**Six-axis robot arm for laser cutting**

**Who and why**
- Job shops trim formed sheet and tube with a laser head. They need a stiff floor-mounted arm that follows a contour accurately.
- We are a specialist maker. Dealers install and service the arm on site with a one-tonne crane and hand tools.

**What it must do**
- Carry 50 kg, with its centre of gravity up to 50 mm ahead of the tool flange and 50 mm off its axis.
- Reach 2,038 mm, level, from the swivel axis to the wrist centre.
- Turn at 130°/s or more on the three main axes and 220°/s on the three wrist axes.
- Repeat within ±0.1 mm.
- Work all round its base, with no dead sector.

**Limits**
- Mass: 1,000 kg at most, without cabinet.
- Foot and panel connectors within a plinth top of 950 x 620 mm, on M20 anchors.
- Air of 0 to 45 °C, with cutting dust: IP54.
- Swivel, shoulder and elbow must be stopped mechanically at full speed and load (ISO 10218-1).

**What it connects to**
- Tool face: ISO 9409-1-80-6-M8.
- Our existing cabinet: 200 V three-phase, 3.5 kVA mean draw.
- For the user's tool: 24 signal lines and 6 bar air (Rc 3/8), brought to the upper arm.

**Service**
- Calibration must survive power cuts and routine service, and a dealer must be able to restore it without a measuring system.

**Volume and cost**
- 150 a year.
- Works cost of the arm under €30,000.

**Our shop and suppliers**
- In house: turning, milling, grinding, sheet metal, welding, painting and assembly.
- Outside: iron, steel and light-metal foundries, forges, gear cutters, heat treaters, plastics moulders, print bureaus, electronics assemblers, and dealers in drives and bearings.

**Design reasoning**

## What the load asks of each axis

I split the reach into 330 mm from swivel to shoulder, an 870 mm lower arm, and a forearm of 800 mm with its axis 250 mm off the elbow: 330 + 870 + √(800² + 250²) = 2,038 mm. The flange stands 175 mm past the wrist centre.

Estimated masses are 196 kg for the lower arm, 89 kg for elbow and forearm, and 28 kg for the wrist. At full stretch the shoulder holds 9.81 × (196×0.45 + 89×1.15 + 28×1.75 + 50×1.93) ≈ 3,300 N m.

| Axis | Needs, N m | Motor through gearing at 85%, N m | Reducer or drive limit, N m |
|---|---|---|---|
| Swivel | 3,310 (875 kg m² with rotors, to 130°/s in 0.6 s) | 35×120 → 3,570 | 3,920 |
| Shoulder | 3,300 | 35×120 → 3,570 | 4,900 |
| Elbow | 1,000 | 11.5×120 → 1,170 | 4,900 |
| Roll | 130 | 2.4×101 → 206 | 150 |
| Bend | 130 | 2.4×117 → 239 | 165 |
| Twist | 25 | 2.4×117 → 239 | 80 |

The shoulder's brake holds 43×120 = 5,160 N m.

## Where the motors and cables go

| Choice | Taken | Alternative | Why it loses |
|---|---|---|---|
| Elbow drive | Motor and reducer on the elbow axis | Push rod from the turret | It lightens the elbow, but 0.02 mm of play at each of two pins on a 250 mm crank gives 0.04×1,007/250 = 0.16 mm at the flange, most of the ±0.1 mm band |
| Wrist motors | Three behind the elbow | At the wrist | 10.2 kg moved 0.92 m forward adds 92 N m to an elbow with 170 spare, and power leads would twist with the roll |
| Swivel drive | Motor beside a hollow reducer | Motor on the axis | It fills the centre, so fourteen leads would wrap round the outside through a full turn |
| Swivel stop | Bar that tips over | Fixed bar | A 24 mm tip and a 28 mm dog at radius 270 block 11°: a dead sector |

The swivel's spur pair (28 and 96 teeth) sits before the 35:1 reducer. Its 0.1 mm of backlash therefore shrinks to 0.1/120/35 × 2,038 = 0.05 mm at full reach.

## Iron behind the elbow, aluminium ahead of it

The lower arm is a hollow beam on one side of the joints. At its waist the static stress is about 5 MPa, so stiffness sizes it. The same shape in aluminium would bend about 2.4 times as far, and the one-tonne limit leaves room for ductile iron.

Beyond the elbow, mass counts. Each kilogram at the wrist adds 17 N m to the shoulder, whose motor has some 270 spare. Elbow casing, forearm and wrist are therefore aluminium. The forearm tube is 98 mm outside and 78 inside; at about 550 N m it sees 10 MPa.

## Three drives through one tube

Three 750 W motors turn concentric shafts through 39:57 spur pairs. The outer shaft drives the roll reducer. The middle one drives the bend through mitre gears, and the inner one drives the twist through two mitre pairs and a spur pair. No wire enters the wrist.

The axes are coupled, so the twist motor must also follow roll and bend. With all three at 250°/s it turns at 4,994 rpm of its 5,000.

## Stopping a runaway

The swivel bar is 25.4 mm plate, loose in a pocket, and tips 14° each way. At the pocket's mouth it is 60 mm wide and yields at 25.4×60²/4×345 ≈ 8 kN m. An estimated 3,000 J then bends it by 3,000/7,900 = 0.38 rad. A notch in the turret's deck lets a dealer lift it out. Urethane buffers of 70 x 60 mm stop the shoulder, and 36 x 45 mm ones the elbow: by estimate they take 2,850 and 570 J at half their height, and 2,200 and 470 J arrive.

## Making 150 a year

| Pieces | Material | Process |
|---|---|---|
| Base | Cast iron | Sand cast, milled |
| Turret, lower arm | Ductile iron | Sand cast, milled; shoulder pilots ground |
| Elbow casing, forearm, wrist body, head | Aluminium A356 | Sand cast, machined |
| Motor plate, wrist covers | Aluminium 6061-T6 | Milled or turned |
| Spur gears | 16MnCr5 | Hobbed, case-hardened, ground |
| Drive shafts, stubs, cross shafts | 42CrMo4 | Turned, ground |
| Cable tube, bearing sleeves, tool flange | C45 | Turned, ground |
| Plates, guards, brackets, clamps | Sheet steel | Laser cut, bent where needed |
| Swivel stop | S355 | Plasma cut |
| Harness liner | PA12 | Powder sintered |
| Battery board | FR4 | Etched, assembled |

Sand casting suits the cost aim: patterns are cheap beside permanent dies, and cores form the hollow beams and gear rooms that a weldment would need many plates for. It asks for 1.5° of draft on most walls and 3 mm of stock on machined faces.

The shoulder's input gear hangs on the motor shaft, so the reducer and motor pilots are ground in one set-up, within 0.03 mm. The elbow's are only milled, within 0.06, because its reducer works at a quarter of its rating.

Cost also decides the bought parts. Swivel and shoulder use the same type of 5.5 kW motor, shoulder and elbow share one reducer frame, and the wrist motors are identical. The elbow's reducer is oversized as a result.

## Fourteen leads across three joints

The leads enter a rear box, turn up on a 160 mm radius and rise through a tube of 73 mm bore. Between their clamp and the grommet lie 570 mm, so ±180° of swivel twists them 180/0.57 = 316° a metre; they are rated for 360. Ten leads go on in a 50 mm sleeve, looping outside the shoulder and elbow. The user's signals and air end at a tray on the elbow casing.

Swivel and shoulder phases peak at 110 A, so each has two 70 A contacts. Three power and encoder plugs stand 70 mm apart.

## Building and servicing it

1. Fit liner, stop and swivel reducer to the base, then centre gear, turret, cable tube and swivel motor.
2. Add the shoulder drive and lower arm, then the elbow casing, built on the bench with its drive.
3. Add forearm, roll shaft, roll reducer and wrist body; slide in the other two shafts; close the motor plate and add the motors.
4. Finish the wrist, then clamps, hood, rear plate and hatch.

Reamed holes in both links of every axis take a pin or gauge to restore zero. The encoder battery sits on a side hatch, where the pack is changed with the cabinet switched on, so that the encoders keep their count. The dealer's hands are then beside 200 V leads and within the arm's range, so the emergency stop must be pressed first: it cuts the amplifiers and the brakes' 24 V, and leaves the encoders' 5 V on. A pressed button is no lockout, so this stays open: the buyer must say whether the cabinet can lock both off and keep the 5 V. If it can't, the battery board needs a second plug with its own diode, so that the new pack is joined before the old one is unplugged, with all power locked off. Four M16 threads in the turret's deck take lifting eyes for the crane.

## Check against the brief

| Target | Verdict |
|---|---|
| 50 kg at the stated offset | Not shown: the shoulder needs 92% of its motor's rated torque on estimated masses, and servo motors are commonly rated at 40 °C; weigh the links and work out the cycle at 45 °C before release |
| Reach 2,038 mm | Met |
| 130 and 220°/s | Met: 150 and 250 |
| ±0.1 mm | To be tested |
| No dead sector | Met: ±180° |
| 1,000 kg | Met: 900 kg specified, which is the link estimate of 878 and an allowance of 22 for leads and grease |
| Plinth 950 x 620, M20 | Met: 841 x 540, ten anchor holes of 22 |
| IP54 | Lip seals, gaskets and grommet fitted; to be tested |
| 0 to 45 °C | To be tested; the large motors' leads carry 42 A of 43 allowed |
| Mechanical stops | To be tested |
| Tool face | Met: six M8 on an 80 mm circle, pilot 50 H7, pin hole 8 H7 |
| 200 V, 3.5 kVA mean | Voltage met; draw to be tested |
| 24 lines and air | Met: 24-pole socket and Rc 3/8 fitting on the tray |
| Calibration and service | Zero holes and backup battery provided, to be tested; a safe battery change is open until the lockout is settled |
| One-tonne crane, hand tools | Crane met at 900 kg; swivel and wrist pinions are shrunk on warm, so spare motors must come with theirs fitted |
| 150 a year | Processes chosen for it; shop hours still to be worked out |
| €30,000 | Not costed; served by sand castings, shared drives and laser-cut sheet; quotes needed before release |

These weak spots stay open:
- Near the end of the elbow's travel the sleeve bends on about 100 mm, only two of its diameters, and under eight of the 13 mm elbow power lead's. That lead's limit must be asked of its maker, and the loop lengthened if it needs more. The sleeve with its leads needs a flex test.
- The elbow's milled pilots need measuring on every casting.
- A 50 kg tool must sit close to the flange. With its centre 300 mm ahead, the roll axis allows about 28 kg.

design.py (build123d, millimetres) builds the pieces and their assembly, and ends with product, the parts list, where each made piece names the folder of its shop programs. Its other words: bodies: what moves as one, the first standing still; joins: how the copies of a body hold; joints: a tree, each at 0 in the pose drawn; stops: copies that meet at the end of a range; couples: gears, screws, belts and cables; followers: pushed along until they touch; cables: drawn only; order: each copy with the way it comes from, and how far; show: about six seconds of the product at work; stands: false if it is held, hung or bolted down; mounted: what a wall, door or bench holds; pushed: stays until it is moved on; yearly: how many are made in a year; spec: the ratings, loads, sizes and flows of such a product; drives: what moves each axis; tools: tool points with their payload; tolerances: datums, sizes and fits that matter, by piece. Part 1 of 5:

FILE: design.py
"""Six-axis industrial robot arm for laser cutting: 50 kg payload, 2038 mm reach."""
import functools
from math import acos, atan2, cos, degrees, pi, radians, sin, sqrt, tan

from build123d import *


# ---------------------------------------------------------------- axes and pose
SHOULDER_X, SHOULDER_Z = 330, 690
ARM, OFFSET, FOREARM, HAND = 870, 250, 800, 175
LEAN, RISE, ROLL, BEND = -32, 33.5, -30, 50  # lower arm from upright, forearm from level, wrist

# ---------------------------------------------------------------- shop standards
STOCK, DRAFT, LEAD_IN = 3, 1.5, 0.5  # machining stock on castings, degrees of draft, chamfer of seats
EDGE_BREAK, BREAK_TIP = 1, 0.5  # chamfer on the open edges of a casting's machined faces, and how far outside them the cutter's tip runs
PITCH = {3: 0.5, 4: 0.7, 5: 0.8, 6: 1, 8: 1.25, 10: 1.5, 12: 1.75, 16: 2}
CLEAR = {3: 3.4, 4: 4.5, 5: 5.5, 6: 6.6, 8: 9, 10: 11, 12: 13.5, 16: 17.5}
HEAD = {3: (5.5, 2.5), 4: (7, 3), 5: (8.5, 4), 6: (10, 5), 8: (13, 6), 10: (16, 8), 12: (18, 10), 16: (24, 14)}  # ISO 4762: head, key
SINK = {4: 8, 5: 9.5, 6: 11, 8: 15, 10: 18, 12: 20, 16: 26}
POINT, JIG_POINT = 140, 118  # carbide drills, and those of the drill press
SLIP, WIDE_SLIP, TIGHT = 0.04, 0.1, 0.03  # play of a pilot, of one between large castings, interference of a pressed hub; all on the shaft
RING_FIT, SMALL_FIT = 0.011, 0.01  # interference of an inner ring, on a journal of k5; the second on one of 10. Outer rings slide into seats of H7
CLOSE_SLIP, BOND, END_FLOAT = 0.02, 0.03, 0.1  # play of a ground pilot, of a bonded ring, and along the bearings inside a bought reducer
FACE_GROOVE = (2.8, 1.5)  # width and depth, for an O-ring of 2 in a face
LINK_PIN, WRIST_PIN, FLANGE_PIN = (10, 20), (6, 20), (4, 12)  # diamond pins that clock each link on its reducer
ZERO_PIN, WRIST_ZERO_PIN = 10, 6  # both links of each axis have a reamed hole: a pin through the two, at the wrist a gauge with two pins, masters the encoder
KEYS = {3: (1.8, 1.4), 4: (2.5, 1.8), 6: (3.5, 2.8), 8: (4, 3.3), 10: (5, 3.3)}  # DIN 6885: width: depth in shaft, in hub
KEY_LENGTH, STUB_KEY = {3: 10, 4: 14}, 12
KEY_ROOM = 0.12  # a motor pinion's keyway is C11: the shrink fit carries the torque, and the key can't bind as the pinion is drawn on
BEARINGS = {"6000": (10, 26, 8), "6800": (10, 19, 5), "6202": (15, 35, 11), "6005": (25, 47, 12), "6006": (30, 55, 13), "6007": (35, 62, 14),
            "6808": (40, 52, 7), "6009": (45, 75, 16), "6820": (100, 125, 13)}
TUBE_SEAL, SHAFT_SEAL, CHEEK_SEAL = (80, 100, 10), (50, 65, 8), (40, 52, 5)  # DIN 3760: shaft, bore, width
CIRCLIPS = {10: (9.6, 13.2, 1), 25: (23.9, 30, 1.2)}  # DIN 471: groove, outside, thickness
SHEET, STRAP, PLATE, BEND_R = 3.04, 1.9, 4.76, 10  # stock gauges, inner radius of a bend in plate

# ---------------------------------------------------------------- base
FOOT_H, DRUM_R, DRUM_H, BASE_FLOOR = 36, 248, 188, 18
FOOT = [(290, -75, 120), (340, -160, 60), (340, -230, 40), (304, -270, 30), (112, -270, 12), (98, -263, 12), (-110, -263, 12),
        (-124, -270, 12), (-190, -270, 12), (-204, -261, 12), (-344, -261, 18), (-352, -110, 50)]  # near half: x, y, corner radius
FOOT_HOLLOW = (270, 0, 200)
ANCHORS = [(305, 240), (255, 240), (280, 207), (-273, 234), (-264, 168)]  # holes of 22 for M20, on both sides
STUDS, STUD = [(246, 176), (-210, 226)], 70  # levelling studs: places, length
FOOT_DOWELS, LIFTING_HOLES = [(205, 228), (-320, 232)], [(165, 237), (-175, 234)]
SPARE_HOLES = [(222, 198), (-296, 200)]
BOX_BACK, BOX_FLANGE, BOX_FRONT, BOX_W, BOX_H = -468, 28, -285, 236, 272
BOX_ROOM, BOX_STEP, STEP_WALL = (-100, 100, BASE_FLOOR, 252, 12), (-400, -340, 88, 224), 19  # the room is; the steps in the upper corners: x0, x1, y, z
PLATE_SCREWS = [(y, z) for y in (-115, 115) for z in (24, 136, 248)]
GASKET_LINE, GASKET, GASKET_SEAT = (-109, 109, 9, 261, 21), (8, 3), (20, 2)  # inside the screws; width and height of foam and rebate
PLUG_PITCH, PLUG_W, PLUG_HOLE, PLUG_SCREWS = 70, 57, (36, 112), (27, 130)  # Han 24 B: its width over the levers, and its panel cut-out
PLUGS = [(k * PLUG_PITCH - 10, 115) for k in (0, -1, 1)]
USER_SOCKET, AIR_INLET, USER_THREAD, AIR_THREAD = (-44, 229), (44, 229), 30, 20
HATCH_AT, HATCH_PAD, HATCH_HOLE, HATCH_PITCH = (130, -374, 150), (144, 134), (106, 96), (126, 116)  # the hand hole in the box's far side: y, x, z; pad, opening, screws
HATCH_LINE = (-64, 64, -59, 59, 23)  # of its gasket
BOARD, BOARD_HOLES, BOARD_AT, STANDOFF = (64, 30, 1.6), (54, 20), (0, -22), 12  # on the hand hole's cover
PACK_PLUG, ENCODER_PLUG = (16, 2.5, 9), (-14, 3.96, 12)  # on the board: middle, pitch, height. JST XH and VH, so that neither lead fits the other's
BATTERY_AT, BATTERY_FOOT, BATTERY_PITCH = (0, 24), 4, 84
BOX_WALL, EARTH_AT = BOX_FRONT - 18, (72, 186)
BRACKET_W, BRACKET_Z, BRACKET_SCREWS, BASE_SADDLE_X = 110, 28, [(PLUGS[0][0] + side * PLUG_PITCH / 2, 47) for side in (-1, 1)], -336  # the harness bracket on the connector plate
HARNESS_Z, HARNESS_BEND, HARNESS_X = 48, 160, 6  # the harness runs in at this height, and turns up in one bend to this place in the cable tube
LINER_R, LINER_T, LINER_TOP, LINER_COLLAR, LINER_SCREWS = 26.5, 2.5, 76, 4, [(y, 96) for y in (-44, 44)]  # the trough that it lies in
TROUGH, TUBE_SEAL_Z, SEAL_BOSS_R = (111, 131), 157, 63  # a floor under the swivel reducer holds its grease, and rises to the seal over the harness's bend
STOP_X, STOP_Z, STOP_T, STOP_TILT = -266, 112, 25.4, 14  # swivel stop: its pivot, thickness, and tilt to each side
STOP_SLOT, STOP_PLAY = 28, 2.5  # width of its pocket, both walls from one core, and the play of its foot
STOP_FOOT, STOP_KNEE, STOP_TIP = 18, (33, 70), (12, 206)  # its half depths, with their heights over the pivot
STOP_MOUTH, STOP_FLOOR, STOP_BOSS = 200, 12, (-230, 66)  # top of the pocket, iron under it, and front and half width of its boss
DOG_Z, DOG_HALF, DOG_FLANK = 278, 14, 20  # the turret's dog: underside, half width there, degrees of its flanks
TUNNEL_TOP, DOG_R, SWIVEL_ZERO = DRUM_H - 4, 272, 160  # circle of the dogs under the deck, angle of the zero hole on it

# ---------------------------------------------------------------- swivel
SWIVEL_PILOT, SWIVEL_SCREW_R, SWIVEL_FLANGE = 410, 230, 17
CARRIER_D, CARRIER_TOP, CARRIER_SCREW_R = 380, 300, 165
CARRIER_SEAT = 16  # deeper than the centre gear's bearing is wide, so that the pilot guides the turret onto it
CARRIER_SCREWS = [20, 40, *range(138, 291, 19)]  # degrees; the motor and the shoulder stand over the rest
SWIVEL_MODULE, CENTRE_TEETH, SWIVEL_PINION_TEETH, SWIVEL_RATIO = 2.5, 96, 28, 35
BACKLASH = {2.5: 0.05, 1.5: 0.075}  # module: what each gear's teeth are thinned. The swivel pair's 0.1 is 0.05 at full reach
SWIVEL_MOTOR_Y = SWIVEL_MODULE * (CENTRE_TEETH + SWIVEL_PINION_TEETH) / 2
SWIVEL_MOTOR_Z, GEAR_Z, GEAR_FACE, ROOF_Z = 394, 312, 24, 344
TUBE_D, TUBE_BORE, TUBE_TOP, TUBE_END, TUBE_FLANGE, TUBE_SCREW_R = 84, 73.025, 374, TUBE_SEAL_Z - 13, 6, 50
LEADS = {"swivel power": (18, 12, -4), "shoulder power": (18, 3.5, 12.5), "swivel encoder": (8, 16, 8.5), "shoulder encoder": (8, -9, 15.5), "user cores": (10, -5, -16), "air": (10, 5, -16.5),
         "elbow power": (13, -3, -2), "roll power": (8, -15, 9.5), "bend power": (8, -12, -10), "twist power": (8, -18, 2), "elbow encoder": (6, -12.5, -3), "roll encoder": (6, -18, -6),
         "bend encoder": (6, -7.5, 8.5), "twist encoder": (6, -11, 3.5)}  # diameter, place in the bundle
GROMMET_Z, GROMMET_T, GROMMET_SPREAD = 362, 16, 1.3  # the leads fan out to pass it
GEAR_PILOT, GEAR_BORE, GEAR_SCREW_R = 96, 88, 59.5
GEAR_BEARING_Z, GEAR_SPRING = 341, (112, 124, 3)  # the centre gear's bearing floats under a wave spring: bore, outside, fitted height

# ---------------------------------------------------------------- turret
DECK_R, DECK_LOW, DECK_TOP, PAD_TOP = 290, 322, 360, 363
DECK = [(-DECK_R, -DECK_R, 288), (70, -DECK_R, 250), (228, -250, 30), (312, -100, 50), (312, 100, 50), (228, 250, 30), (70, DECK_R, 250), (-DECK_R, DECK_R, 288)]
PEDESTAL = [(DECK_LOW + 4, 170, 304, -100, 100), (420, 180, 386, -152, 70), (500, 190, 410, -152, 25), (590, 205, 440, -150, -30)]  # z, x0, x1, y0, y1
WELL_R, WELL_WALL = 132, 19
WELL_TOP = [(-110, 466), (-20, 484), (50, 540), (118, 632)]  # x, z of the wall's edge
DISC_R, DISC_Y, DISC_T, DISC_HOLE_R, RING_R, RING_Y = 232, -82, 20, 210, 177, -165
SHOULDER_MOTOR_Y, SHOULDER_BOSS_R, PILOT_LAND = -8, 133, 12  # the motor's face, its radius, and the length of the shoulder's and the elbow's motor pilot
STOP_NOTCH = (56, 248, 37)  # turned over the swivel stop, this notch in the deck's rim lets it be lifted out: angle, radius, half width
SHOULDER_RANGE, ELBOW_RANGE, OVERRUN = (135, -90), (-75, 176), 2  # the buffers are met so many degrees past each range
SHOULDER_STOPS, SHOULDER_STOP_R, SHOULDER_STOP_Y, STOP_HALF = (-64, 225), 218, -120, 24
# At full speed, links, load, rotor and weight bring 2200 J to a shoulder buffer and 470 J to an elbow buffer. At half their height these have taken 2850 and 570 J.
SHOULDER_BUFFER, ELBOW_BUFFER = (70, 60, 12, 14), (36, 45, 8, 12)  # diameter, height, stud, its length
SHOULDER_ZERO = (195, 80)  # radius and angle of the zero hole in the disc
EYE_BOLTS = [(x, side * y) for x, y in ((210, 185), (-173, 173)) for side in (-1, 1)]  # M16, DIN 580: four round the centre of gravity
USER_HOLE = (112, -226)
GUARD_AT, GUARD_SCREWS = (-20, -185), (22, 57)
GUIDE_AT, GUIDE_SCREWS = (-185, -105), (20, 55)
SADDLE_AT = (-106, -25, 502)  # where the harness is clamped as it leaves the well
SADDLE_TURN = 15  # degrees toward the shoulder's loop, which so has less to turn through
STAY_FOOT, STAY_CLIP_Z = 54, 470

# ---------------------------------------------------------------- shoulder and elbow reducers, one frame size
HUB_IN, HUB_OUT, CARRIER_Y, CARRIER_NOSE = -172, -265, -178, 44  # the carrier's nose reaches on into the hub
RV_CARRIER, RV_PILOT, RV_FLANGE, RV_SCREW_R, RV_RATIO = 250, 284, 325, 152.5, 120
RV_FLANGE_Z, HUB_FLOOR = (-28, -55), CARRIER_Y - CARRIER_NOSE
RV_SEAT_Y = CARRIER_Y - RV_FLANGE_Z[1]
HUB_BIG, HUB_SMALL = (87, (-11.5, 11.5)), (111, (-35, -21, -7, 7, 21, 35))  # radius, degrees within a group
HUB_HEAD_Y = -244  # the screw heads bear here

# ---------------------------------------------------------------- lower arm
SHOULDER_HUB, ELBOW_HUB, WAIST, WAIST_AT, ARM_PARTING, WAIST_IN = 160, 146, 96, 500, -250, -219
HUMP = [(20, 138, -259), (75, 136, -306), (135, 128, -338), (210, 116, -349), (300, 104, -350), (400, 95, -350), (500, 93, -350),
        (600, 96, -350), (680, 103, -349), (745, 112, -338), (800, 120, -301), (850, 124, -259)]  # along, half width, outer face
ARM_ROOM = [(70, 70, -322, -272), (136, 70, -322, -272), (150, 100, -324, -215), (230, 96, -335, -240), (300, 87, -336, -233), (420, 78, -336, -233),
            (580, 79, -336, -233), (670, 86, -335, -231), (720, 88, -327, -215), (734, 62, -321, -273), (800, 62, -321, -273)]  # along, half width, y0, y1
POCKET_W, POCKET_REACH = 208, 127
TIE_LUGS = [(208, -142), (686, -130)]  # for cable ties, on the rear flank: along, end
CLAMPS_AT, CLAMP_PAD, CLAMP_Y = (288, 488), (150, 64), -354
CLAMP_SCREW, CLAMP_PLATE_SCREW, CLAMP_W, HARNESS_D = 41, 63, 38, 50
BOW = HARNESS_D / 2 - 1  # a saddle squeezes the padded sleeve
ELBOW_LUG, ELBOW_STOP_R, ELBOW_STOP_Y, LUG_HALF, ELBOW_ZERO = -32, 191, -154, 15, -78
HUB_PIN = (100, 60)  # radius, degrees from the first group of screws

# ---------------------------------------------------------------- elbow casing, along the forearm from the elbow axis
ELBOW_R, ELBOW_RIM, ELBOW_MOTOR_Y, BUTTRESS_Y = 172, -140, -20, -78
ELBOW_BOSS_R, CASE_NOSE_R = 96, 108  # of the faces for the elbow's motor and for the forearm
WRIST_MODULE, WHEEL_TEETH, PINION_TEETH, WHEEL_FACE = 1.5, 57, 39, 14
MOTOR_R = WRIST_MODULE * (WHEEL_TEETH + PINION_TEETH) / 2
MOTOR_ANGLE = {"roll": 270, "bend": 150, "twist": 30}  # about the forearm, from +y
WHEEL_X = {"twist": -8, "bend": 18, "roll": 48}
MOTOR_X, CASE_BACK, CASE_WALL, CASE_FRONT, LOBE_R, CASE_T, CASE_WALL_T = -38, -18, 84, 192, 58, 16, 28
SIDE_PAD_Y, TRAY_Z = -128, 385
TRAY_SCREWS = [(x, y) for x in (45, 140) for y in (-88, -22)]
HOOD_SCREWS, STAY_SCREWS = [(140, 215), (140, 255)], [(62, 225), (62, 285)]
HOOD_Y, HOOD_CORNER, HOOD_SLANT = -387, (236, 66), 55
HOOD_SADDLE_AT = (110, 107)  # up the front wall, in from the cheek
TAIL_SPRING, NECK_SPRING = (28, 34.5, 2.5), (51, 61, 3)  # wave springs behind outer rings: bore, outside, fitted height

# ---------------------------------------------------------------- forearm
FOREARM_PILOT, FOREARM_FLANGE, FOREARM_FLANGE_T, FOREARM_SCREW_R, FOREARM_COLLAR = 120, 206, 16, 89, 140
FOREARM_PIN = (FOREARM_SCREW_R, 0)  # clocks the forearm, and with it the roll's zero hole, on the casing
BELL_END, BELL_R, ROLL_PILOT, ROLL_SCREW_R, ROLL_FLANGE = 560, 79, 120, 73, 12
FOREARM_SKIN = [(63, 213, 4), (61, 284, 4), (49, 288, 3), (49, 388, 3), (57.5, 392, 2), (57.5, 436, 2), (54, 439, 0), (54, 474, 20), (BELL_R, 512, 14)]  # radius, station, blend
SEAL_WEB = (476, 492, 28)  # the web that shuts the bell's grease room: stations, radius of its hole
SEAL_LEAD = (0.5, 1.2)  # the lead-in of the seal's bore in that web, to ISO 6194-1: across, along
FOREARM_ROOM = [(39, SEAL_WEB[0] - 8, 6), (39, 280, 20), (50, 250, 20)]
BELL_ROOM = [(55, 535, 0), (66, 525, 6), (66, 512, 8), (52, SEAL_WEB[1], 4)]
ROLL_OUT, WRIST_FLANGE, WRIST_FLANGE_R, WRIST_SCREW_R, WRIST_COLLAR = 618, 19, 70, 61, 108
ROLL_RATIO, BEND_RATIO, TWIST_RATIO = 69, 81 - 1, 80  # the bend reducer turns its case, which takes one off its ratio
ROLL_TUBE, BEND_TUBE, TWIST_ROD, BEND_STUB_D, SPINDLE_D = (50.8, 37), (31.75, 20), 17.462, 41.275, 12.7  # stock sizes
ROLL_NOSE = (45, 515, 20)  # the roll shaft's slotted end passes clear under the seals' lips: diameter, station, degrees of the cone behind it (DIN 3760)
PINION_HUB, PINION_FIT, END_WASHER, END_SCREW = 36, 0.025, (6.6, 22, 2), (6, 16)  # the wrist's pinions: hub, interference (the swivel pinion's too), ISO 7094 washer, screw
ROLL_INPUT, STUB_BACK, SPIGOT_END, END_GAP = 545, 604, 622, 3  # what the three shafts run up to, and the room that they leave
ROLL_END, BEND_END, TWIST_END = ROLL_INPUT - END_GAP, SPIGOT_END + NECK_SPRING[2] - END_GAP, STUB_BACK - END_GAP

# ---------------------------------------------------------------- wrist, from its centre
NOSE_R, NOSE_W, NECK_H, FORK_GAP = 52, 84, 76, 92
BEND_MITRE, TWIST_MITRE = (2, 25, 9, 48, 38, 25, 4, 5, 34), (1.5, 20, 6, 26, 20, 10, 3, 4, 21)  # module, teeth, face, back from the apex, hub, bore, key, set screw, its place
SHIM, SHIMS = 0.5, {25: 32, 10: 13}  # behind each mitre gear a shim, chosen from 0.1 to 0.9, sets its mounting distance; bore: outside
NOSE_BORE, NOSE_SCREW_R, NOSE_SCREWS = 56, 40, (-125, -75, -25, 25, 75, 125)
HEAD_R, HEAD_RIM, BEND_PILOT, BEND_FLANGE, BEND_FLANGE_T, COVER_SCREW_R, COVER_TOP = 88, -96, 124, 160, 12, 72, -126
CHEEK_R, CHEEK_FLOOR, CHEEK_RIM, CHEEK_COVER_T, CHEEK_TEETH = 55, 58, 82, 8, 56
LAY_X = WRIST_MODULE * CHEEK_TEETH
SLEEVE_D, SLEEVE_END, SLEEVE_FLANGE, SLEEVE_SCREW_R, CHEEK_GEAR_Y = 40, TWIST_MITRE[3] + SHIM, 4, 27, 68
STUB_SPRING, SLEEVE_SPRING = (14.2, 18.6, 2), (20.5, 25.6, 2)  # wave springs that draw each small mitre gear's shaft onto the bearing behind the gear
CIRCLIP_GAP, ROLL_FACE_RING, BEND_FACE_RING = 0.1, 70, 92  # between a cheek gear and its ring's groove; bores of the O-rings on both faces of the wrist body
BARREL_R, BARREL_END, TWIST_PILOT, TWIST_SCREW_R, TWIST_OUT, TWIST_OUT_D = 58, 138, 86, 52, 160, 76
HEAD_SKIN = [(25, -90, 40, 82, 22), (62, -88, 46, 72, 34), (100, -72, 56, 61, 50), (BARREL_END - 12, -59, 58, 58, 57)]  # along, y0, y1, half height, corner
TOOL_D, TOOL_CIRCLE, TOOL_PILOT, TOOL_PIN, TOOL_SCREW_R = 100, 80, 50, 8, 32.5  # ISO 9409-1-80-6-M8
BEND_LIMIT = 125

# ---------------------------------------------------------------- servomotors: flange, its thickness, length, pilot, screw circle, screw, shaft, its length, key
LARGE_MOTOR = (180, 18, 296, 114.3, 200, 12, 35, 79, 10)
ELBOW_MOTOR = (130, 12, 207, 110, 145, 8, 24, 58, 8)
WRIST_MOTOR = (80, 8, 160, 70, 90, 6, 19, 40, 6)


# ================================================================ features
CUTS = []  # what the machines cut on the piece last built; the programs are written from it


def up(z, x=0, y=0):
    return Plane((x, y, z), (1, 0, 0), (0, 0, 1))


def down(z, x=0, y=0):
    return Plane((x, y, z), (1, 0, 0), (0, 0, -1))


def near(y, x=0, z=0):
    return Plane((x, y, z), (1, 0, 0), (0, -1, 0))


def far(y, x=0, z=0):
    return Plane((x, y, z), (1, 0, 0), (0, 1, 0))


def front(x, y=0, z=0):
    return Plane((x, y, z), (0, 1, 0), (1, 0, 0))


def back(x, y=0, z=0):
    return Plane((x, y, z), (0, -1, 0), (-1, 0, 0))


def polar(r, angle):
    return r * cos(radians(angle)), r * sin(radians(angle))


def circle_of(r, count, first=0):
    return [polar(r, first + 360 * k / count) for k in range(count)]


def both_sides(spots):
    return [(x, side * y) for x, y in spots for side in (-1, 1)]


def centred(w, h, r=0):
    return oblong(-w / 2, w / 2, -h / 2, h / 2, r)


def mirrored(half):
    """An outline from its half on +x."""
    return half + [(-x, *rest) for x, *rest in half[::-1]]


def corners(w, h):
    return [(a * w / 2, b * h / 2) for a in (-1, 1) for b in (-1, 1)]


def rounded_path(points):
    """The corners (x, y) or (x, y, radius) of a closed outline as (start, middle, end) of their arcs."""
    spots, path = [Vector(p[0], p[1]) for p in points], []
    for k, p in enumerate(points):
        a, b = (spots[k - 1] - spots[k]).normalized(), (spots[(k + 1) % len(spots)] - spots[k]).normalized()
        r, half = p[2] if len(p) > 2 else 0, acos(max(-1, min(1, a.dot(b)))) / 2
        path.append((spots[k] + a * r / tan(half), spots[k] + (a + b).normalized() * (r / sin(half) - r), spots[k] + b * r / tan(half)) if r else (spots[k],) * 3)
    return path


def outline(points, at=Plane.XY):
    """A sketch through corners that may be rounded."""
    clockwise = sum(p[0] * q[1] - p[1] * q[0] for p, q in zip(points, [*points[1:], points[0]])) < 0
    path, edges = rounded_path(points[::-1] if clockwise else points), []
    for (a, m, b), (following, _, _) in zip(path, path[1:] + path[:1]):
        edges += [Edge.make_three_point_arc(a, m, b)] if a != b else []
        edges += [Edge.make_line(b, following)] if (following - b).length > 1e-6 else []
    return at * Face(Wire(edges))


def oblong(x0, x1, y0, y1, r=0):
    return [(x0, y0, r), (x1, y0, r), (x1, y1, r), (x0, y1, r)]


def crowned(x0, x1, half, r):
    """An oblong whose ends draw from a parting along its middle."""
    lean = half * tan(radians(DRAFT))
    return [(x0, 0, 10), (x0 + lean, -half, r), (x1 - lean, -half, r), (x1, 0, 10), (x1 - lean, half, r), (x0 + lean, half, r)]


def prism(points, at, height, taper=0, mode=Mode.ADD):
    extrude(outline(points, at), height, dir=at.z_dir, taper=taper, mode=mode)


def spun(profile, at=Plane.XY):
    """The solid of a profile of (radius, height) about the plane's normal."""
    return at * Solid.revolve(outline(profile, Plane.XZ), 360, Axis.Z)


def round_body(profile, at=Plane.XY, mode=Mode.ADD):
    revolve(outline(profile, Plane(at.origin, at.x_dir, -at.y_dir)), Axis(at.origin, at.z_dir), mode=mode)


def inside_edges(part):
    """The sharp inside corners of a casting's main body, to be blended. Those of cores and small bosses, which the pattern shop fillets too, stay sharp"""
    sides = {}
    for face in part.faces():
        for edge in face.edges():
            sides.setdefault(edge, []).append(face.normal_at(edge @ 0.5))
    return [edge for edge, n in sides.items() if len(n) == 2 and n[0].dot(n[1]) < 0.97 and part.is_inside(edge @ 0.5 + (n[0] - n[1]).normalized() * 0.2)]


def band(inner, outer, z0, z1):
    return oblong(inner / 2, outer / 2, z0, z1)


def ring_groove(r, z):
    """The groove of an O-ring of 2, in a profile that rises."""
    return [(r, z - 1.4), (r - 1.6, z - 1.4), (r - 1.6, z + 1.4), (r, z + 1.4)]


def face_groove(at, bore):
    """The groove of an O-ring of 2 in a face."""
    width, depth = FACE_GROOVE
    round_body(band(bore + 2 - width, bore + 2 + width, -depth, 0), at, Mode.SUBTRACT)


def chamfered(profile):
    """A profile whose third figures are chamfers, as plain corners."""
    spots, out = [Vector(p[0], p[1]) for p in profile], []
    for k, p in enumerate(profile):
        ways = [(spots[i % len(spots)] - spots[k]).normalized() * p[2] for i in (k - 1, k + 1)] if len(p) > 2 and p[2] else [Vector()]
        out += [(p[0] + w.X, p[1] + w.Y) for w in ways]
    return out


def turned(profile):
    """The lathe's work: a revolve about z."""
    CUTS.append(dict(kind="turn", profile=chamfered(profile)))
    round_body(chamfered(profile))


def milled_plate(points, t):
    """A plate that is milled all round."""
    CUTS.append(dict(kind="outline", name="outline", points=points, t=t))
    prism(points, Plane.XY, t)


def drilled(at, spots, profile):
    tool = spun(profile)
    add([at * Pos(x, y) * tool for x, y in spots], mode=Mode.SUBTRACT)


def holes(name, at, spots, d, depth, sink=None, ream=False, above=0, point=POINT):
    """Drilled or reamed holes; sink is the diameter and depth of a counterbore, above what stands over the plane."""
    CUTS.append(dict(kind="hole", name=name, at=at, spots=spots, d=d, depth=depth, sink=sink, ream=ream, above=above))
    mouth = [(d / 2, -sink[1]), (sink[0] / 2, -sink[1]), (sink[0] / 2, above)] if sink else [(d / 2, above)]
    drilled(at, spots, [(0, -depth - d / 2 / tan(radians(point / 2))), (d / 2, -depth), *mouth, (0, above)])


def tapped(name, at, spots, m, depth, drill=None, above=0):
    """Tapped holes, drilled three pitches deeper, or on to the depth given."""
    core, drill = round(m - PITCH[m] + 0.01, 1), drill or depth + 3 * PITCH[m]
    CUTS.append(dict(kind="hole", name=name, at=at, spots=spots, d=core, depth=drill, tap=m, thread=depth, above=above))
    drilled(at, spots, [(0, -drill - core / 2 / tan(radians(POINT / 2))), (core / 2, -drill), (core / 2, -depth), (m / 2, -depth), (m / 2, above), (0, above)])


def faced(name, at, d, inner=0):
    """Takes the stock off a round face."""
    CUTS.append(dict(kind="face", name=name, at=at, d=d, inner=inner))
    round_body(band(0, d, 0, STOCK + 1), at, Mode.SUBTRACT)


def flat(name, at, x0, x1, y0, y1):
    """Takes the stock off a pad."""
    CUTS.append(dict(kind="flat", name=name, at=at, box=(x0, x1, y0, y1)))
    prism(oblong(x0, x1, y0, y1), at, STOCK + 1, mode=Mode.SUBTRACT)


def rim(name, at, points, width):
    """Takes the stock off the end of a wall."""
    CUTS.append(dict(kind="rim", name=name, at=at, points=points, width=width))
    prism(points, at, STOCK + 1, mode=Mode.SUBTRACT)


def broken(**planes):
    """Chamfers the outlines of the machined faces in these planes."""
    outlines = []
    for name, at in planes.items():
        face = faces().filter_by(at).filter_by(lambda f: abs(at.to_local_coords(f.center()).Z) < 0.01).sort_by_distance(at.origin)[0]
        CUTS.append(dict(kind="break", name=name.replace("_", " "), at=at, wire=face.outer_wire()))
        outlines += face.outer_wire().edges()
    chamfer(set(outlines), EDGE_BREAK)


def broken_rim(name, at, d):
    """Chamfers a round face with the point of a 90 degree cutter."""
    r, deep = d / 2 + BREAK_TIP, EDGE_BREAK + BREAK_TIP
    CUTS.append(dict(kind="break", name=name, at=at, wire=Wire.make_circle(d / 2, at)))
    round_body([(r, -deep), (r + deep + 1, 1), (r - deep - 1, 1)], at, Mode.SUBTRACT)


def countersunk(name, at, spots, d):
    """Breaks the mouths of holes that stay open."""
    CUTS.append(dict(kind="mouth", name=name, at=at, spots=spots, d=d))
    drilled(at, spots, [(0, -2 * LEAD_IN), (d / 2 - LEAD_IN, -2 * LEAD_IN), (d / 2 + 2 * LEAD_IN, LEAD_IN), (0, LEAD_IN)])


def frame(at, box, width, inset=0):
    """A band that runs round inside an oblong."""
    x0, x1, y0, y1, r = box
    outer, inner = (outline(oblong(x0 + s, x1 - s, y0 + s, y1 - s, r - s), at) for s in (inset, inset + width))
    return outer - inner


def rebate(name, at, box, width, depth):
    """The bed of a gasket."""
    CUTS.append(dict(kind="rim", name=name, at=at.offset(-depth), points=oblong(*box), width=width - STOCK))
    extrude(frame(at, box, width), depth, dir=-at.z_dir, mode=Mode.SUBTRACT)


def ring_lead(cord):
    """Across and along: the lead-in of 30 degrees that lets an O-ring into a bore."""
    return (cord + 0.5) * tan(radians(30)), cord + 0.5


def seat(name, at, d, depth, inner=0, fit=True, cored=True, ring=0):
    """A bore with a flat floor that reaches in to the diameter inner; a fit has a lead-in, a long one for an O-ring of the cord given."""
    across, along = ring_lead(ring) if ring else (LEAD_IN, LEAD_IN)
    CUTS.append(dict(kind="seat", name=name, at=at, d=d, depth=depth, inner=inner, fit=fit, cored=cored, lead=(across, along)))
    mouth = [(d / 2, -along), (d / 2 + across, 0), (d / 2 + across, 0.01)] if fit else [(d / 2, 0.01)]
    round_body([(0, -depth), (d / 2, -depth), *mouth, (0, 0.01)], at, Mode.SUBTRACT)


def bored_through(name, at, d, length, cored=True):
    """A pilot that is bored from behind, in one set-up with the seat that it must run true to. Only its lead-in is cut from its own face."""
    behind = Plane(at.origin - at.z_dir * length, at.x_dir, -at.z_dir)
    CUTS.append(dict(kind="seat", name=name, at=behind, d=d, depth=length + STOCK * cored + 1, inner=(d - 2 * STOCK) * cored, fit=True, cored=cored, lead=None))
    CUTS.append(dict(kind="lead-in", name=name, at=at, d=d, fit=True, lead=(LEAD_IN, LEAD_IN)))
    round_body([(0, -length - 1), (d / 2, -length - 1), (d / 2, -LEAD_IN), (d / 2 + LEAD_IN, 0), (d / 2 + LEAD_IN, 0.01), (0, 0.01)], at, Mode.SUBTRACT)


def radial(r, angle, z):
    """On the skin of a round piece, looking outward."""
    return Plane(Rot(0, 0, angle) * key_plane(2 * r, z).location)


def key_plane(d, z):
    """On the +x side of a shaft, x along it."""
    return Plane((d / 2, 0, z), (0, 0, 1), (1, 0, 0))


def keyseat(d, z, w, length=None, depth=None):
    length, depth = length or KEY_LENGTH[w], depth or KEYS[w][0]
    CUTS.append(dict(kind="keyseat", name="keyway", at=key_plane(d, z), w=w, length=length, depth=depth))
    prism(oblong(-length / 2, length / 2, -w / 2, w / 2, w / 2), key_plane(d, z).offset(-depth), depth + 1, mode=Mode.SUBTRACT)


def keyway(d, key, z0, z1, room=0):
    w, floor = key + room, d / 2 + KEYS[key][1]
    CUTS.append(dict(kind="keyway", w=w, to=floor, span=(z0, z1)))
    prism(oblong(0, floor, -w / 2, w / 2), up(z0), z1 - z0, mode=Mode.SUBTRACT)


def fitted_key(d, z, w, length):
    """The key that a bought shaft comes with."""
    prism(oblong(-length / 2, length / 2, -w / 2 + 0.02, w / 2 - 0.02, w / 2 - 0.03), key_plane(d, z).offset(-KEYS[w][0]), KEYS[w][0] + KEYS[w][1] - 0.3)


def flank(module, teeth, backlash, count):
    """Radius and half angle of a 20 degree involute tooth, from root to tip."""
    pitch = module * teeth / 2
    root, tip, base = pitch - 1.25 * module, pitch + module, pitch * cos(radians(20))
    roll = lambda r: tan(acos(min(1, base / r))) - acos(min(1, base / r))
    radii = [root] * (root < base) + [max(root, base) + (tip - max(root, base)) * k / count for k in range(count + 1)]
    return [(r, (pi * module / 2 - backlash) / 2 / pitch + roll(pitch) - roll(r)) for r in radii]


def spur_teeth(module, teeth, z0, z1):
    """Cuts the gaps into a turned blank; a tooth stands on +x."""
    backlash, pitch = BACKLASH[module], 2 * pi / teeth
    CUTS.append(dict(kind="teeth", module=module, teeth=teeth, span=(z0, z1), backlash=backlash))
    side = flank(module, teeth, backlash, 4)
    left, right = ([Vector(r * cos(a), r * sin(a), z0) for r, t in side for a in [pitch / 2 + way * (t - pitch / 2)]] for way in (1, -1))
    beyond = Vector(*polar(side[-1][0] + module, degrees(pitch / 2)), z0)
    gap = Face(Wire([Edge.make_spline(left), Edge.make_line(left[-1], beyond), Edge.make_line(beyond, right[-1]), Edge.make_spline(right[::-1]), Edge.make_line(right[0], left[0])]))
    extrude([gap.rotate(Axis.Z, 360 * k / teeth) for k in range(teeth)], z1 - z0, dir=(0, 0, 1), mode=Mode.SUBTRACT)


def allowance(t, angle, radius):
    """The flat length of a bend, and its k."""
    k = 0.38 if radius <= t else 0.43 if radius <= 3 * t else 0.5
    return radians(abs(angle)) * (radius + k * t), k


def folded(t, blank, cutouts=(), bends=()):
    """Sheet metal from its flat. Cut-outs are (x, y, d) or outlines; a bend (x, angle, radius) starts at x and runs along y."""
    CUTS.append(dict(kind="sheet", t=t, blank=blank, cutouts=cutouts, bends=bends))
    sheet = outline(blank)
    for c in cutouts:
        sheet -= outline(c) if isinstance(c, list) else Face(Wire.make_circle(c[2] / 2, up(0, c[0], c[1])))
    place, start = Location(), -1000
    for x, angle, radius in [*bends, (1000, 0, 0)]:
        panel = (sheet & outline(oblong(start, x, -1000, 1000))).faces()[0]
        add(place * Solid.extrude(panel, (0, 0, t)))
        if angle:
            edge, height = panel.edges().sort_by(Axis.X)[-1].bounding_box(), t + radius if angle > 0 else -radius
            add(place * Solid.revolve(outline(oblong(edge.min.Y, edge.max.Y, 0, t), front(x)), abs(angle), Axis((x, 0, height), (0, -angle, 0))))
            start = x + allowance(t, angle, radius)[0]
            place = place * Pos(x, 0, height) * Rot(0, -angle, 0) * Pos(-start, 0, -height)


# ================================================================ base
SWIVEL_SCREWS = circle_of(SWIVEL_SCREW_R, 16, 11.25)
SADDLE_SCREWS = [(-CLAMP_SCREW, 0), (CLAMP_SCREW, 0)]
EARTH, STOP, HATCH = back(BOX_WALL, *EARTH_AT), front(STOP_X - STOP_T / 2, 0, STOP_Z), far(*HATCH_AT)
BEND_CENTRE = Vector(HARNESS_X - HARNESS_BEND, 0, HARNESS_Z + HARNESS_BEND)
DRAIN = far(DRUM_R + 0.5, 0, TROUGH[1] + 7)  # the old grease leaves here, under the reducer


def box_step(side, wall=0):
    x0, x1, y, _ = BOX_STEP
    return oblong(x0 - wall, x1 + wall, *sorted((side * (y - wall), side * (y + 80))), 8 + wall)


@functools.cache
def base_room():
    """The cored room of drum, tunnel and connector box, with both mouths"""
    with BuildPart() as room:
        neck = SWIVEL_PILOT / 2 - STOCK
        hole = TUBE_SEAL[1] / 2 - 6
        round_body([(0, BASE_FLOOR), (230, BASE_FLOOR, 14), (230, TROUGH[0], 14), (hole + 22, TROUGH[0], 12), (hole, TUBE_END - 4, 6), (hole, TUBE_SEAL_Z), (SEAL_BOSS_R - 2, TUBE_SEAL_Z, 3), (SEAL_BOSS_R + 1, TROUGH[1], 8),
                    (neck, TROUGH[1], 3), (neck, DRUM_H + 30), (0, DRUM_H + 30)])
        prism(oblong(*BOX_ROOM), front(BOX_BACK - 40), BOX_WALL - BOX_BACK + 40)
        for side in (-1, 1):  # the wall keeps its thickness round the steps
            prism(box_step(side, STEP_WALL), up(BOX_STEP[3] - STEP_WALL), 70, mode=Mode.SUBTRACT)
        prism([(BOX_FRONT - 30, BASE_FLOOR), (-185, BASE_FLOOR), (-185, TROUGH[0] - 2), (-236, TROUGH[0] - 2, 10), (-270, 156, 10), (BOX_FRONT - 30, 156)], near(96), 192)
        prism(oblong(-STOP_BOSS[1], STOP_BOSS[1], STOP_Z - STOP_FOOT - STOP_FLOOR, DRUM_H, 12), front(BOX_WALL), STOP_BOSS[0] - BOX_WALL, mode=Mode.SUBTRACT)  # boss of the swivel stop
        prism(centred(*HATCH_HOLE, 12), HATCH.offset(-40), 40 + STOCK + 1)
    return room.part


@functools.cache
def stop_pocket():
    """The cored pocket that the swivel stop stands in. Its walls are nearly upright where foot and flank bear, so that a blow can't wedge the stop out"""
    knee, tip = (Vector(p).rotate(Axis.Z, -STOP_TILT) for p in (STOP_KNEE, STOP_TIP))
    wall = lambda h: knee.X + (tip.X - knee.X) * (h - knee.Y) / (tip.Y - knee.Y)
    foot, low, top = STOP_FOOT + STOP_PLAY, knee.Y - 10, STOP_MOUTH - STOP_Z
    half = [(foot, -STOP_FOOT, foot - 0.5), (foot, 4, 6), (wall(low), low, 12), (wall(top - 6), top - 6, 8), (wall(top) + 7, top + 1)]
    with BuildPart() as pocket:
        prism(mirrored(half), front(STOP_X - STOP_SLOT / 2, 0, STOP_Z), STOP_SLOT)
    return pocket.part


@functools.cache
def base_skin():
    with BuildPart() as skin:
        prism([FOOT_HOLLOW, *FOOT, *[(x, -y, r) for x, y, r in FOOT[::-1]]], up(-STOCK), FOOT_H + STOCK, DRAFT)
        fillet(skin.edges().group_by(Axis.Z)[-1], 4)
        round_body([(0, 5), (DRUM_R + 9.5, 5), (DRUM_R + 9.5, FOOT_H - 0.5), (DRUM_R + 3, FOOT_H + 1, 6), (DRUM_R, DRUM_H + STOCK), (0, DRUM_H + STOCK)])
        with BuildPart() as box:
            prism(oblong(BOX_BACK + 10, BOX_FRONT + 5, -BOX_W / 2 - 4, BOX_W / 2 + 4, 14), up(-STOCK), BOX_H, 1)
            fillet(box.edges().group_by(Axis.Z)[-1], 8)
            for side in (-1, 1):  # steps in the upper corners
                prism(box_step(side), up(BOX_STEP[3]), 60, -DRAFT, Mode.SUBTRACT)
        with BuildPart() as tunnel:
            prism(oblong(BOX_FRONT - 20, -190, -BOX_W / 2 - 1, BOX_W / 2 + 1, 10), up(-STOCK), DRUM_H - 1, 1)
            fillet(tunnel.edges().group_by(Axis.Z)[-1], 8)
        prism(oblong(BOX_BACK - STOCK - 5, BOX_BACK + BOX_FLANGE + 3, -BOX_W / 2 - 11, BOX_W / 2 + 11, 6), up(-STOCK), BOX_H + STOCK + 2, 1)
        fillet(inside_edges(skin.part), 5)
        prism(oblong(BOX_FRONT - 8, STOP_X + STOP_SLOT / 2 - 0.5, -85, 85, 6), up(TUNNEL_TOP - 5), STOP_MOUTH - TUNNEL_TOP + 5, DRAFT)  # cheeks at the mouth of the stop's pocket
        prism(centred(*HATCH_PAD, 6), HATCH.offset(-24), 24 + STOCK)
        split(bisect_by=front(BOX_BACK - STOCK))
    return skin.part


def base_casting():
    return base_skin() - base_room() - stop_pocket()


def make_base():
    with BuildPart() as base:
        add(base_casting())
        flat("sole", down(0), -480, 345, -275, 275)
        faced("reducer face", up(DRUM_H), 2 * DRUM_R + 2, SWIVEL_PILOT - 2 * STOCK)
        seat("reducer pilot", up(DRUM_H), SWIVEL_PILOT, 22, SWIVEL_PILOT - 2 * STOCK, ring=3)
        seat("tube seal", up(TUBE_SEAL_Z), *TUBE_SEAL[1:], TUBE_SEAL[1] - 12)
        flat("plate face", back(BOX_BACK), -135, 135, -5, BOX_H + 6)
        flat("hatch face", HATCH, *[side * (size / 2 + 1) for size in HATCH_PAD for side in (-1, 1)])
        broken(sole=down(0), plate_face=back(BOX_BACK), hatch_face=HATCH)
        broken_rim("reducer face", up(DRUM_H), 2 * DRUM_R)
        tapped("reducer screws", up(DRUM_H), SWIVEL_SCREWS, 16, 30)
        holes("anchor holes", up(FOOT_H), both_sides(ANCHORS), 22, FOOT_H + 4)
        holes("lock nut seats", up(FOOT_H), both_sides(STUDS), 14, FOOT_H + 8, (34, 2))
        tapped("levelling studs", up(FOOT_H), both_sides(STUDS), 16, FOOT_H + 4, FOOT_H + 8)
        holes("dowel holes", up(FOOT_H), both_sides(FOOT_DOWELS), 16, FOOT_H + 4, ream=True)
        holes("spare holes", up(FOOT_H), both_sides(SPARE_HOLES), 14, FOOT_H + 4)
        holes("transport holes", up(FOOT_H), both_sides(LIFTING_HOLES), 22, FOOT_H + 4, (36, 6))
        for spots, d in ((ANCHORS, 22), (FOOT_DOWELS, 16), (SPARE_HOLES, 14)):
            for plane in (up(FOOT_H), down(0)):
                countersunk("mouths", plane, both_sides(spots), d)
        for plane in (up(FOOT_H - 6), down(0)):
            countersunk("mouths", plane, both_sides(LIFTING_HOLES), 22)
        countersunk("transport counterbores", up(FOOT_H), both_sides(LIFTING_HOLES), 36)
        rebate("gasket bed", back(BOX_BACK), GASKET_LINE, *GASKET_SEAT)
        tapped("plate screws", back(BOX_BACK), PLATE_SCREWS, 6, 14)
        tapped("earth screw", EARTH, [(0, 0)], 6, 11, 13)
        tapped("drain", DRAIN, [(0, 0)], 8, 12, 50, above=1)
        tapped("liner screws", back(BOX_WALL), LINER_SCREWS, 6, 12)
        rebate("hatch gasket bed", HATCH, HATCH_LINE, *GASKET_SEAT)
        tapped("hatch screws", HATCH, corners(*HATCH_PITCH), 6, 10)
        holes("zero hole", up(TUNNEL_TOP), [polar(DOG_R, SWIVEL_ZERO)], ZERO_PIN, 15, ream=True)
    return base.part


def make_swivel_stop():
    """A bar that stands loose in its pocket. The turret's dog tips it over until its flank lies on the pocket's wall, 2 degrees past either end of the range.
    In a crash it bends over the pocket's mouth at 8 kN m, and has taken the 3000 J of links, load and rotors 10 degrees later; a new one is dropped in through the deck's notch"""
    with BuildPart() as stop:
        folded(STOP_T, mirrored([(STOP_FOOT, -STOP_FOOT, STOP_FOOT), (STOP_FOOT, 12, 30), (*STOP_KNEE, 20), (*STOP_TIP, 10)]))
    return stop.part


def make_harness_liner():
    """A smooth trough that keeps the harness off the iron, and steers it round its bend when it is drawn in"""
    start, outer = BOX_WALL - LINER_COLLAR, LINER_R + LINER_T
    channel = lambda r, top: [(-r, -r, r), (r, -r, r), (r, top), (-r, top)]
    section = lambda x: outline(channel(outer, 6), front(x, 0, HARNESS_Z)) - outline(channel(LINER_R, 7), front(x, 0, HARNESS_Z))
    with BuildPart() as liner:
        extrude(section(BOX_WALL), BEND_CENTRE.X - BOX_WALL, dir=(1, 0, 0))
        revolve(section(BEND_CENTRE.X), Axis(BEND_CENTRE, (0, -1, 0)), 60)
        split(bisect_by=down(LINER_TOP))
        y, z = LINER_SCREWS[1]
        prism(oblong(-y - 13, y + 13, HARNESS_Z - outer, z + 13, 8), front(start), LINER_COLLAR)
        prism(channel(LINER_R, z), front(start, 0, HARNESS_Z), LINER_COLLAR, mode=Mode.SUBTRACT)
        for y, z in LINER_SCREWS:
            prism(centred(CLEAR[6], 10, CLEAR[6] / 2), front(start, y, z), LINER_COLLAR, mode=Mode.SUBTRACT)
    return liner.part


# ================================================================ turret
RV_SCREWS = circle_of(RV_SCREW_R, 24, 7.5)
DECK_SCREWS = [polar(CARRIER_SCREW_R, a) for a in CARRIER_SCREWS]
TUBE_SCREWS = circle_of(TUBE_SCREW_R, 4, 45)
SWIVEL_PORTS, SHOULDER_VENT = [(-100, 20), (105, -20)], far(SHOULDER_MOTOR_Y, SHOULDER_X, SHOULDER_Z - 112)  # each grease room has an inlet and an outlet
BRACKET_Y, BRACKET_HOLES = -160, [(258, 443), (258, 476)]  # a pad for the user's own bracket
CARRIER_PIN = polar(170, -20)
DOG_HOLES = [polar(DOG_R, a) for a in range(60, 286, 15)]  # under the deck, for dogs that narrow the swing
DISC_HOLES = [polar(DISC_HOLE_R, a) for a in range(-45, 180, 15)]
WELL_SCREW = Plane((-36, -WELL_R + 103 * tan(radians(1)), DECK_TOP + 98), (1, 0, 0), (0, *polar(-1, -1)))
PEDESTAL_SCREW = near(-156, 332, 430)
GEAR_SEAT_TOP, STOP_SWEEP = GEAR_BEARING_Z + BEARINGS["6820"][2] + GEAR_SPRING[2], 275


def motor_screws(motor):
    return circle_of(motor[4] / 2, 4, 45)


def stop_face(at, angle, radius, way, half, z):
    """The flank of a stop boss that stands at an angle on the joint's plane, looking round the given way."""
    radial, round_about = (at.x_dir * cos(radians(a)) + at.y_dir * sin(radians(a)) for a in (angle, angle + 90 * way))
    return Plane(at.origin + radial * radius + round_about * half + at.z_dir * z, radial, round_about)


def lug_flank(boss, lean, way):
    """The flank of the lower arm's lug, with its draft, whose buffer lies flat on a boss of the turret at the end of the overrun."""
    flank = stop_face(near(0), boss + lean + way * OVERRUN, SHOULDER_STOP_R, -way, -STOP_HALF - SHOULDER_BUFFER[1], -SHOULDER_STOP_Y)
    return Plane(flank.origin, flank.x_dir, flank.z_dir + Vector(0, tan(radians(DRAFT)), 0))


SHOULDER_BUFFERS = [lug_flank(*stop) for stop in zip(SHOULDER_STOPS, SHOULDER_RANGE, (1, -1))]  # on the lower arm
ELBOW_STOPS = [(ELBOW_LUG - LEAN - RISE - end - way * OVERRUN, way) for end, way in zip(ELBOW_RANGE, (-1, 1))]  # where the lug ends its overrun, on the casing
ELBOW_BUFFERS = [stop_face(near(0), a, ELBOW_STOP_R, way, -LUG_HALF - ELBOW_BUFFER[1], -ELBOW_STOP_Y) for a, way in ELBOW_STOPS]


def reducer_room(mouth, motor_y, motor):
    """The cored room of a shoulder or elbow reducer, as a profile on near(0)"""
    flange, pilot, floor = RV_FLANGE / 2 + 0.5 - STOCK, RV_PILOT / 2 - STOCK, -RV_SEAT_Y + STOCK
    r, land = motor[3] / 2, PILOT_LAND - motor_y
    return [(0, 20 - mouth), (flange, 20 - mouth), (flange, floor), (pilot, floor), (pilot - 1, 52, 10), (r + 7, 48, 6), (r + 6, land, 3), (r - STOCK, land), (r - STOCK, -motor_y - 20), (0, -motor_y - 20)]


def reducer_seats(at, mouth, motor_y, motor):
    """Seats for reducer and motor on the axis through at"""
    plane = lambda side, y: side(y, *at)
    seat("flange room", plane(near, mouth), RV_FLANGE + 1, RV_SEAT_Y - mouth, RV_PILOT - 2 * STOCK, fit=False)
    seat("reducer pilot", plane(near, RV_SEAT_Y), RV_PILOT, 22, RV_PILOT - 2 * STOCK - 2, ring=3)
    tapped("reducer screws", plane(near, RV_SEAT_Y), RV_SCREWS, 12, 22)
    faced("motor face", plane(far, motor_y), motor[0] * 1.5 + 6, motor[3] - 2 * STOCK)
    bored_through("motor pilot", plane(far, motor_y), motor[3], PILOT_LAND)
    tapped("motor screws", plane(far, motor_y), motor_screws(motor), motor[5], motor[5] * 1.5 + 4)

@functools.cache
def turret_casting():
    axis = near(0, SHOULDER_X, SHOULDER_Z)
    with BuildPart() as turret:
        prism(DECK, up(DECK_LOW), DECK_TOP - DECK_LOW, DRAFT)
        fillet(turret.edges().group_by(Axis.Z)[-1], 7)
        skirt = CARRIER_TOP - CARRIER_SEAT - STOCK
        round_body(band(0, 420, skirt, DECK_LOW + 5))
        round_body([(203.5, skirt - 1), (206, DECK_LOW + 18, 8), (250, DECK_LOW + 18, 8), (256, DECK_LOW - 1), (256, skirt - 1)], mode=Mode.SUBTRACT)
        prism(oblong(-96, 96, -90, 96, 24), up(DECK_TOP - 5, 0, SWIVEL_MOTOR_Y), SWIVEL_MOTOR_Z + STOCK - DECK_TOP + 5, DRAFT)
        with BuildPart() as well:  # the wall that shields the harness sweeps up to the shoulder
            inside = WELL_R - WELL_WALL
            prism([(-WELL_R, -40), (-WELL_R, -WELL_R, 90), (20, -WELL_R, 200), (215, -112), (215, -112 + WELL_WALL), (20, -inside, 184), (-inside, -inside, 74), (-inside, -40)], up(DECK_TOP - 5), 240, 1)
            prism([(-160, 462), (*WELL_TOP[0], 0), (*WELL_TOP[1], 200), (*WELL_TOP[2], 150), (*WELL_TOP[3], 0), (230, 640), (230, 700), (-160, 700)], near(0), 150, mode=Mode.SUBTRACT)
        loft([outline(oblong(x0, x1, y0, y1, 26), up(z)) for z, x0, x1, y0, y1 in PEDESTAL])
        fillet(inside_edges(turret.part), 4)
        prism([(74, 545), (74, 571), WELL_TOP[3], (165, 570), (150, 490), (120, 490, 10)], near(DISC_Y + DISC_T), 52)  # the wall's end turns in to the disc
        rear = Plane(axis.location * Rot(0, 0, SHOULDER_STOPS[1]))
        prism([(160, -STOP_HALF), (STOP_SWEEP - 1, -STOP_HALF), *[polar(STOP_SWEEP, a) for a in (-14, -23, -32)], (140, -100)], rear.offset(-DISC_Y), 70, mode=Mode.SUBTRACT)  # and lets the arm's lug pass to the rear stop
        angle, radius, half = STOP_NOTCH
        prism(oblong(radius, DECK_R + 50, -half, half, 8), Plane(Rot(0, 0, angle) * up(DECK_LOW - 1).location), DECK_TOP - DECK_LOW + 2, -DRAFT, Mode.SUBTRACT)
        for x, y in (USER_HOLE, *EYE_BOLTS[2:]):  # bosses in the groove
            round_body([(0, DECK_LOW), (20, DECK_LOW), (22, DECK_LOW + 24), (0, DECK_LOW + 24)], up(0, x, y))
        with BuildPart() as dog:  # meets the swivel stop
            root = DECK_LOW + 20
            wide = DOG_HALF + (root - DOG_Z) * tan(radians(DOG_FLANK))
            loft([outline(oblong(DOG_R - 32, DOG_R + 14, -DOG_HALF, DOG_HALF), up(DOG_Z)), outline(oblong(DOG_R - 36, DOG_R + 16, -wide, wide), up(root))])
            fillet(dog.edges().group_by(Axis.Z)[0].filter_by(Axis.X), 4)
        round_body([(0, DECK_TOP - 5), (90, DECK_TOP - 5), (58, TUBE_TOP + STOCK), (0, TUBE_TOP + STOCK)])  # the cable tube's boss spreads well past the bearing's seat under it
        prism(oblong(-28, 28, -80, 2, 8), up(DECK_TOP - 5, *GUARD_AT), PAD_TOP + STOCK - DECK_TOP + 5, DRAFT)
        prism(oblong(-72, 2, -28, 28, 8), up(DECK_TOP - 5, *GUIDE_AT), PAD_TOP + STOCK - DECK_TOP + 5, DRAFT)
        prism(oblong(196, 300, -153, -80, 18), up(DECK_TOP - 5), 100)
        prism(oblong(230, 286, 427, 492, 8), near(-145), -145 - BRACKET_Y, 5)
        round_body([(0, -14), (14, -14), (12, 0), (0, 0)], PEDESTAL_SCREW)
        round_body([(0, -RING_Y), (RING_R - 1, -RING_Y, 4), (RING_R + 1, -DISC_Y, 6), (DISC_R, -DISC_Y, 3), (DISC_R, -DISC_Y - DISC_T, 3), (182, -DISC_Y - DISC_T, 10),
                    (165, 30, 20), (SHOULDER_BOSS_R + 1, 24, 6), (SHOULDER_BOSS_R, -SHOULDER_MOTOR_Y - STOCK, 2), (0, -SHOULDER_MOTOR_Y - STOCK)], axis)
        for angle in SHOULDER_STOPS:
            prism(oblong(RING_R - 8, 262, -STOP_HALF, STOP_HALF, 6), Plane(axis.location * Pos(0, 0, 56) * Rot(0, 0, angle)), 100)
        prism([(RING_R - 8, 0), (258, 0), (258, STOP_HALF + 44), (RING_R - 8, STOP_HALF + 10)], rear.offset(-DISC_Y - DISC_T + 4), 64)  # a web ties the rear stop to wall and pedestal
        prism(oblong(DISC_R - 7, DISC_R + 9, -12, 12, 3), Plane(axis.location * Pos(0, 0, 50) * Rot(0, 0, 83)), 40, mode=Mode.SUBTRACT)  # zero notch
        round_body(reducer_room(RING_Y, SHOULDER_MOTOR_Y, LARGE_MOTOR), axis, Mode.SUBTRACT)
        under_ring = [(SHOULDER_X + x, SHOULDER_Z + z, r) for a, r in ((-68, 8), (-88, 60), (-108, 60), (-129, 6)) for x, z in [polar(RING_R - 3, a)]]
        prism([(200, 372, 12), (305, 372, 12), (368, 440, 30), *under_ring, (208, 500, 30)], near(110), 236, mode=Mode.SUBTRACT)  # the pedestal is hollow
        recess, bearing = CARRIER_D / 2 - STOCK, BEARINGS["6820"][1] / 2 - STOCK
        round_body([(0, skirt - 1), (recess, skirt - 1), (recess, CARRIER_TOP - STOCK), (148, CARRIER_TOP - STOCK), (146, ROOF_Z, 12), (86, ROOF_Z, 6), (80, GEAR_BEARING_Z), (bearing, GEAR_BEARING_Z),
                    (bearing, GEAR_SEAT_TOP - STOCK), (TUBE_D / 2 - STOCK, GEAR_SEAT_TOP - STOCK), (TUBE_D / 2 - STOCK, TUBE_TOP + 10), (0, TUBE_TOP + 10)], mode=Mode.SUBTRACT)  # gear room
        round_body([(0, GEAR_Z - 5), (42, GEAR_Z - 5, 3), (43, ROOF_Z), (51, ROOF_Z + 10), (51, SWIVEL_MOTOR_Z + 10), (0, SWIVEL_MOTOR_Z + 10)], up(0, 0, SWIVEL_MOTOR_Y), Mode.SUBTRACT)
    return turret.part
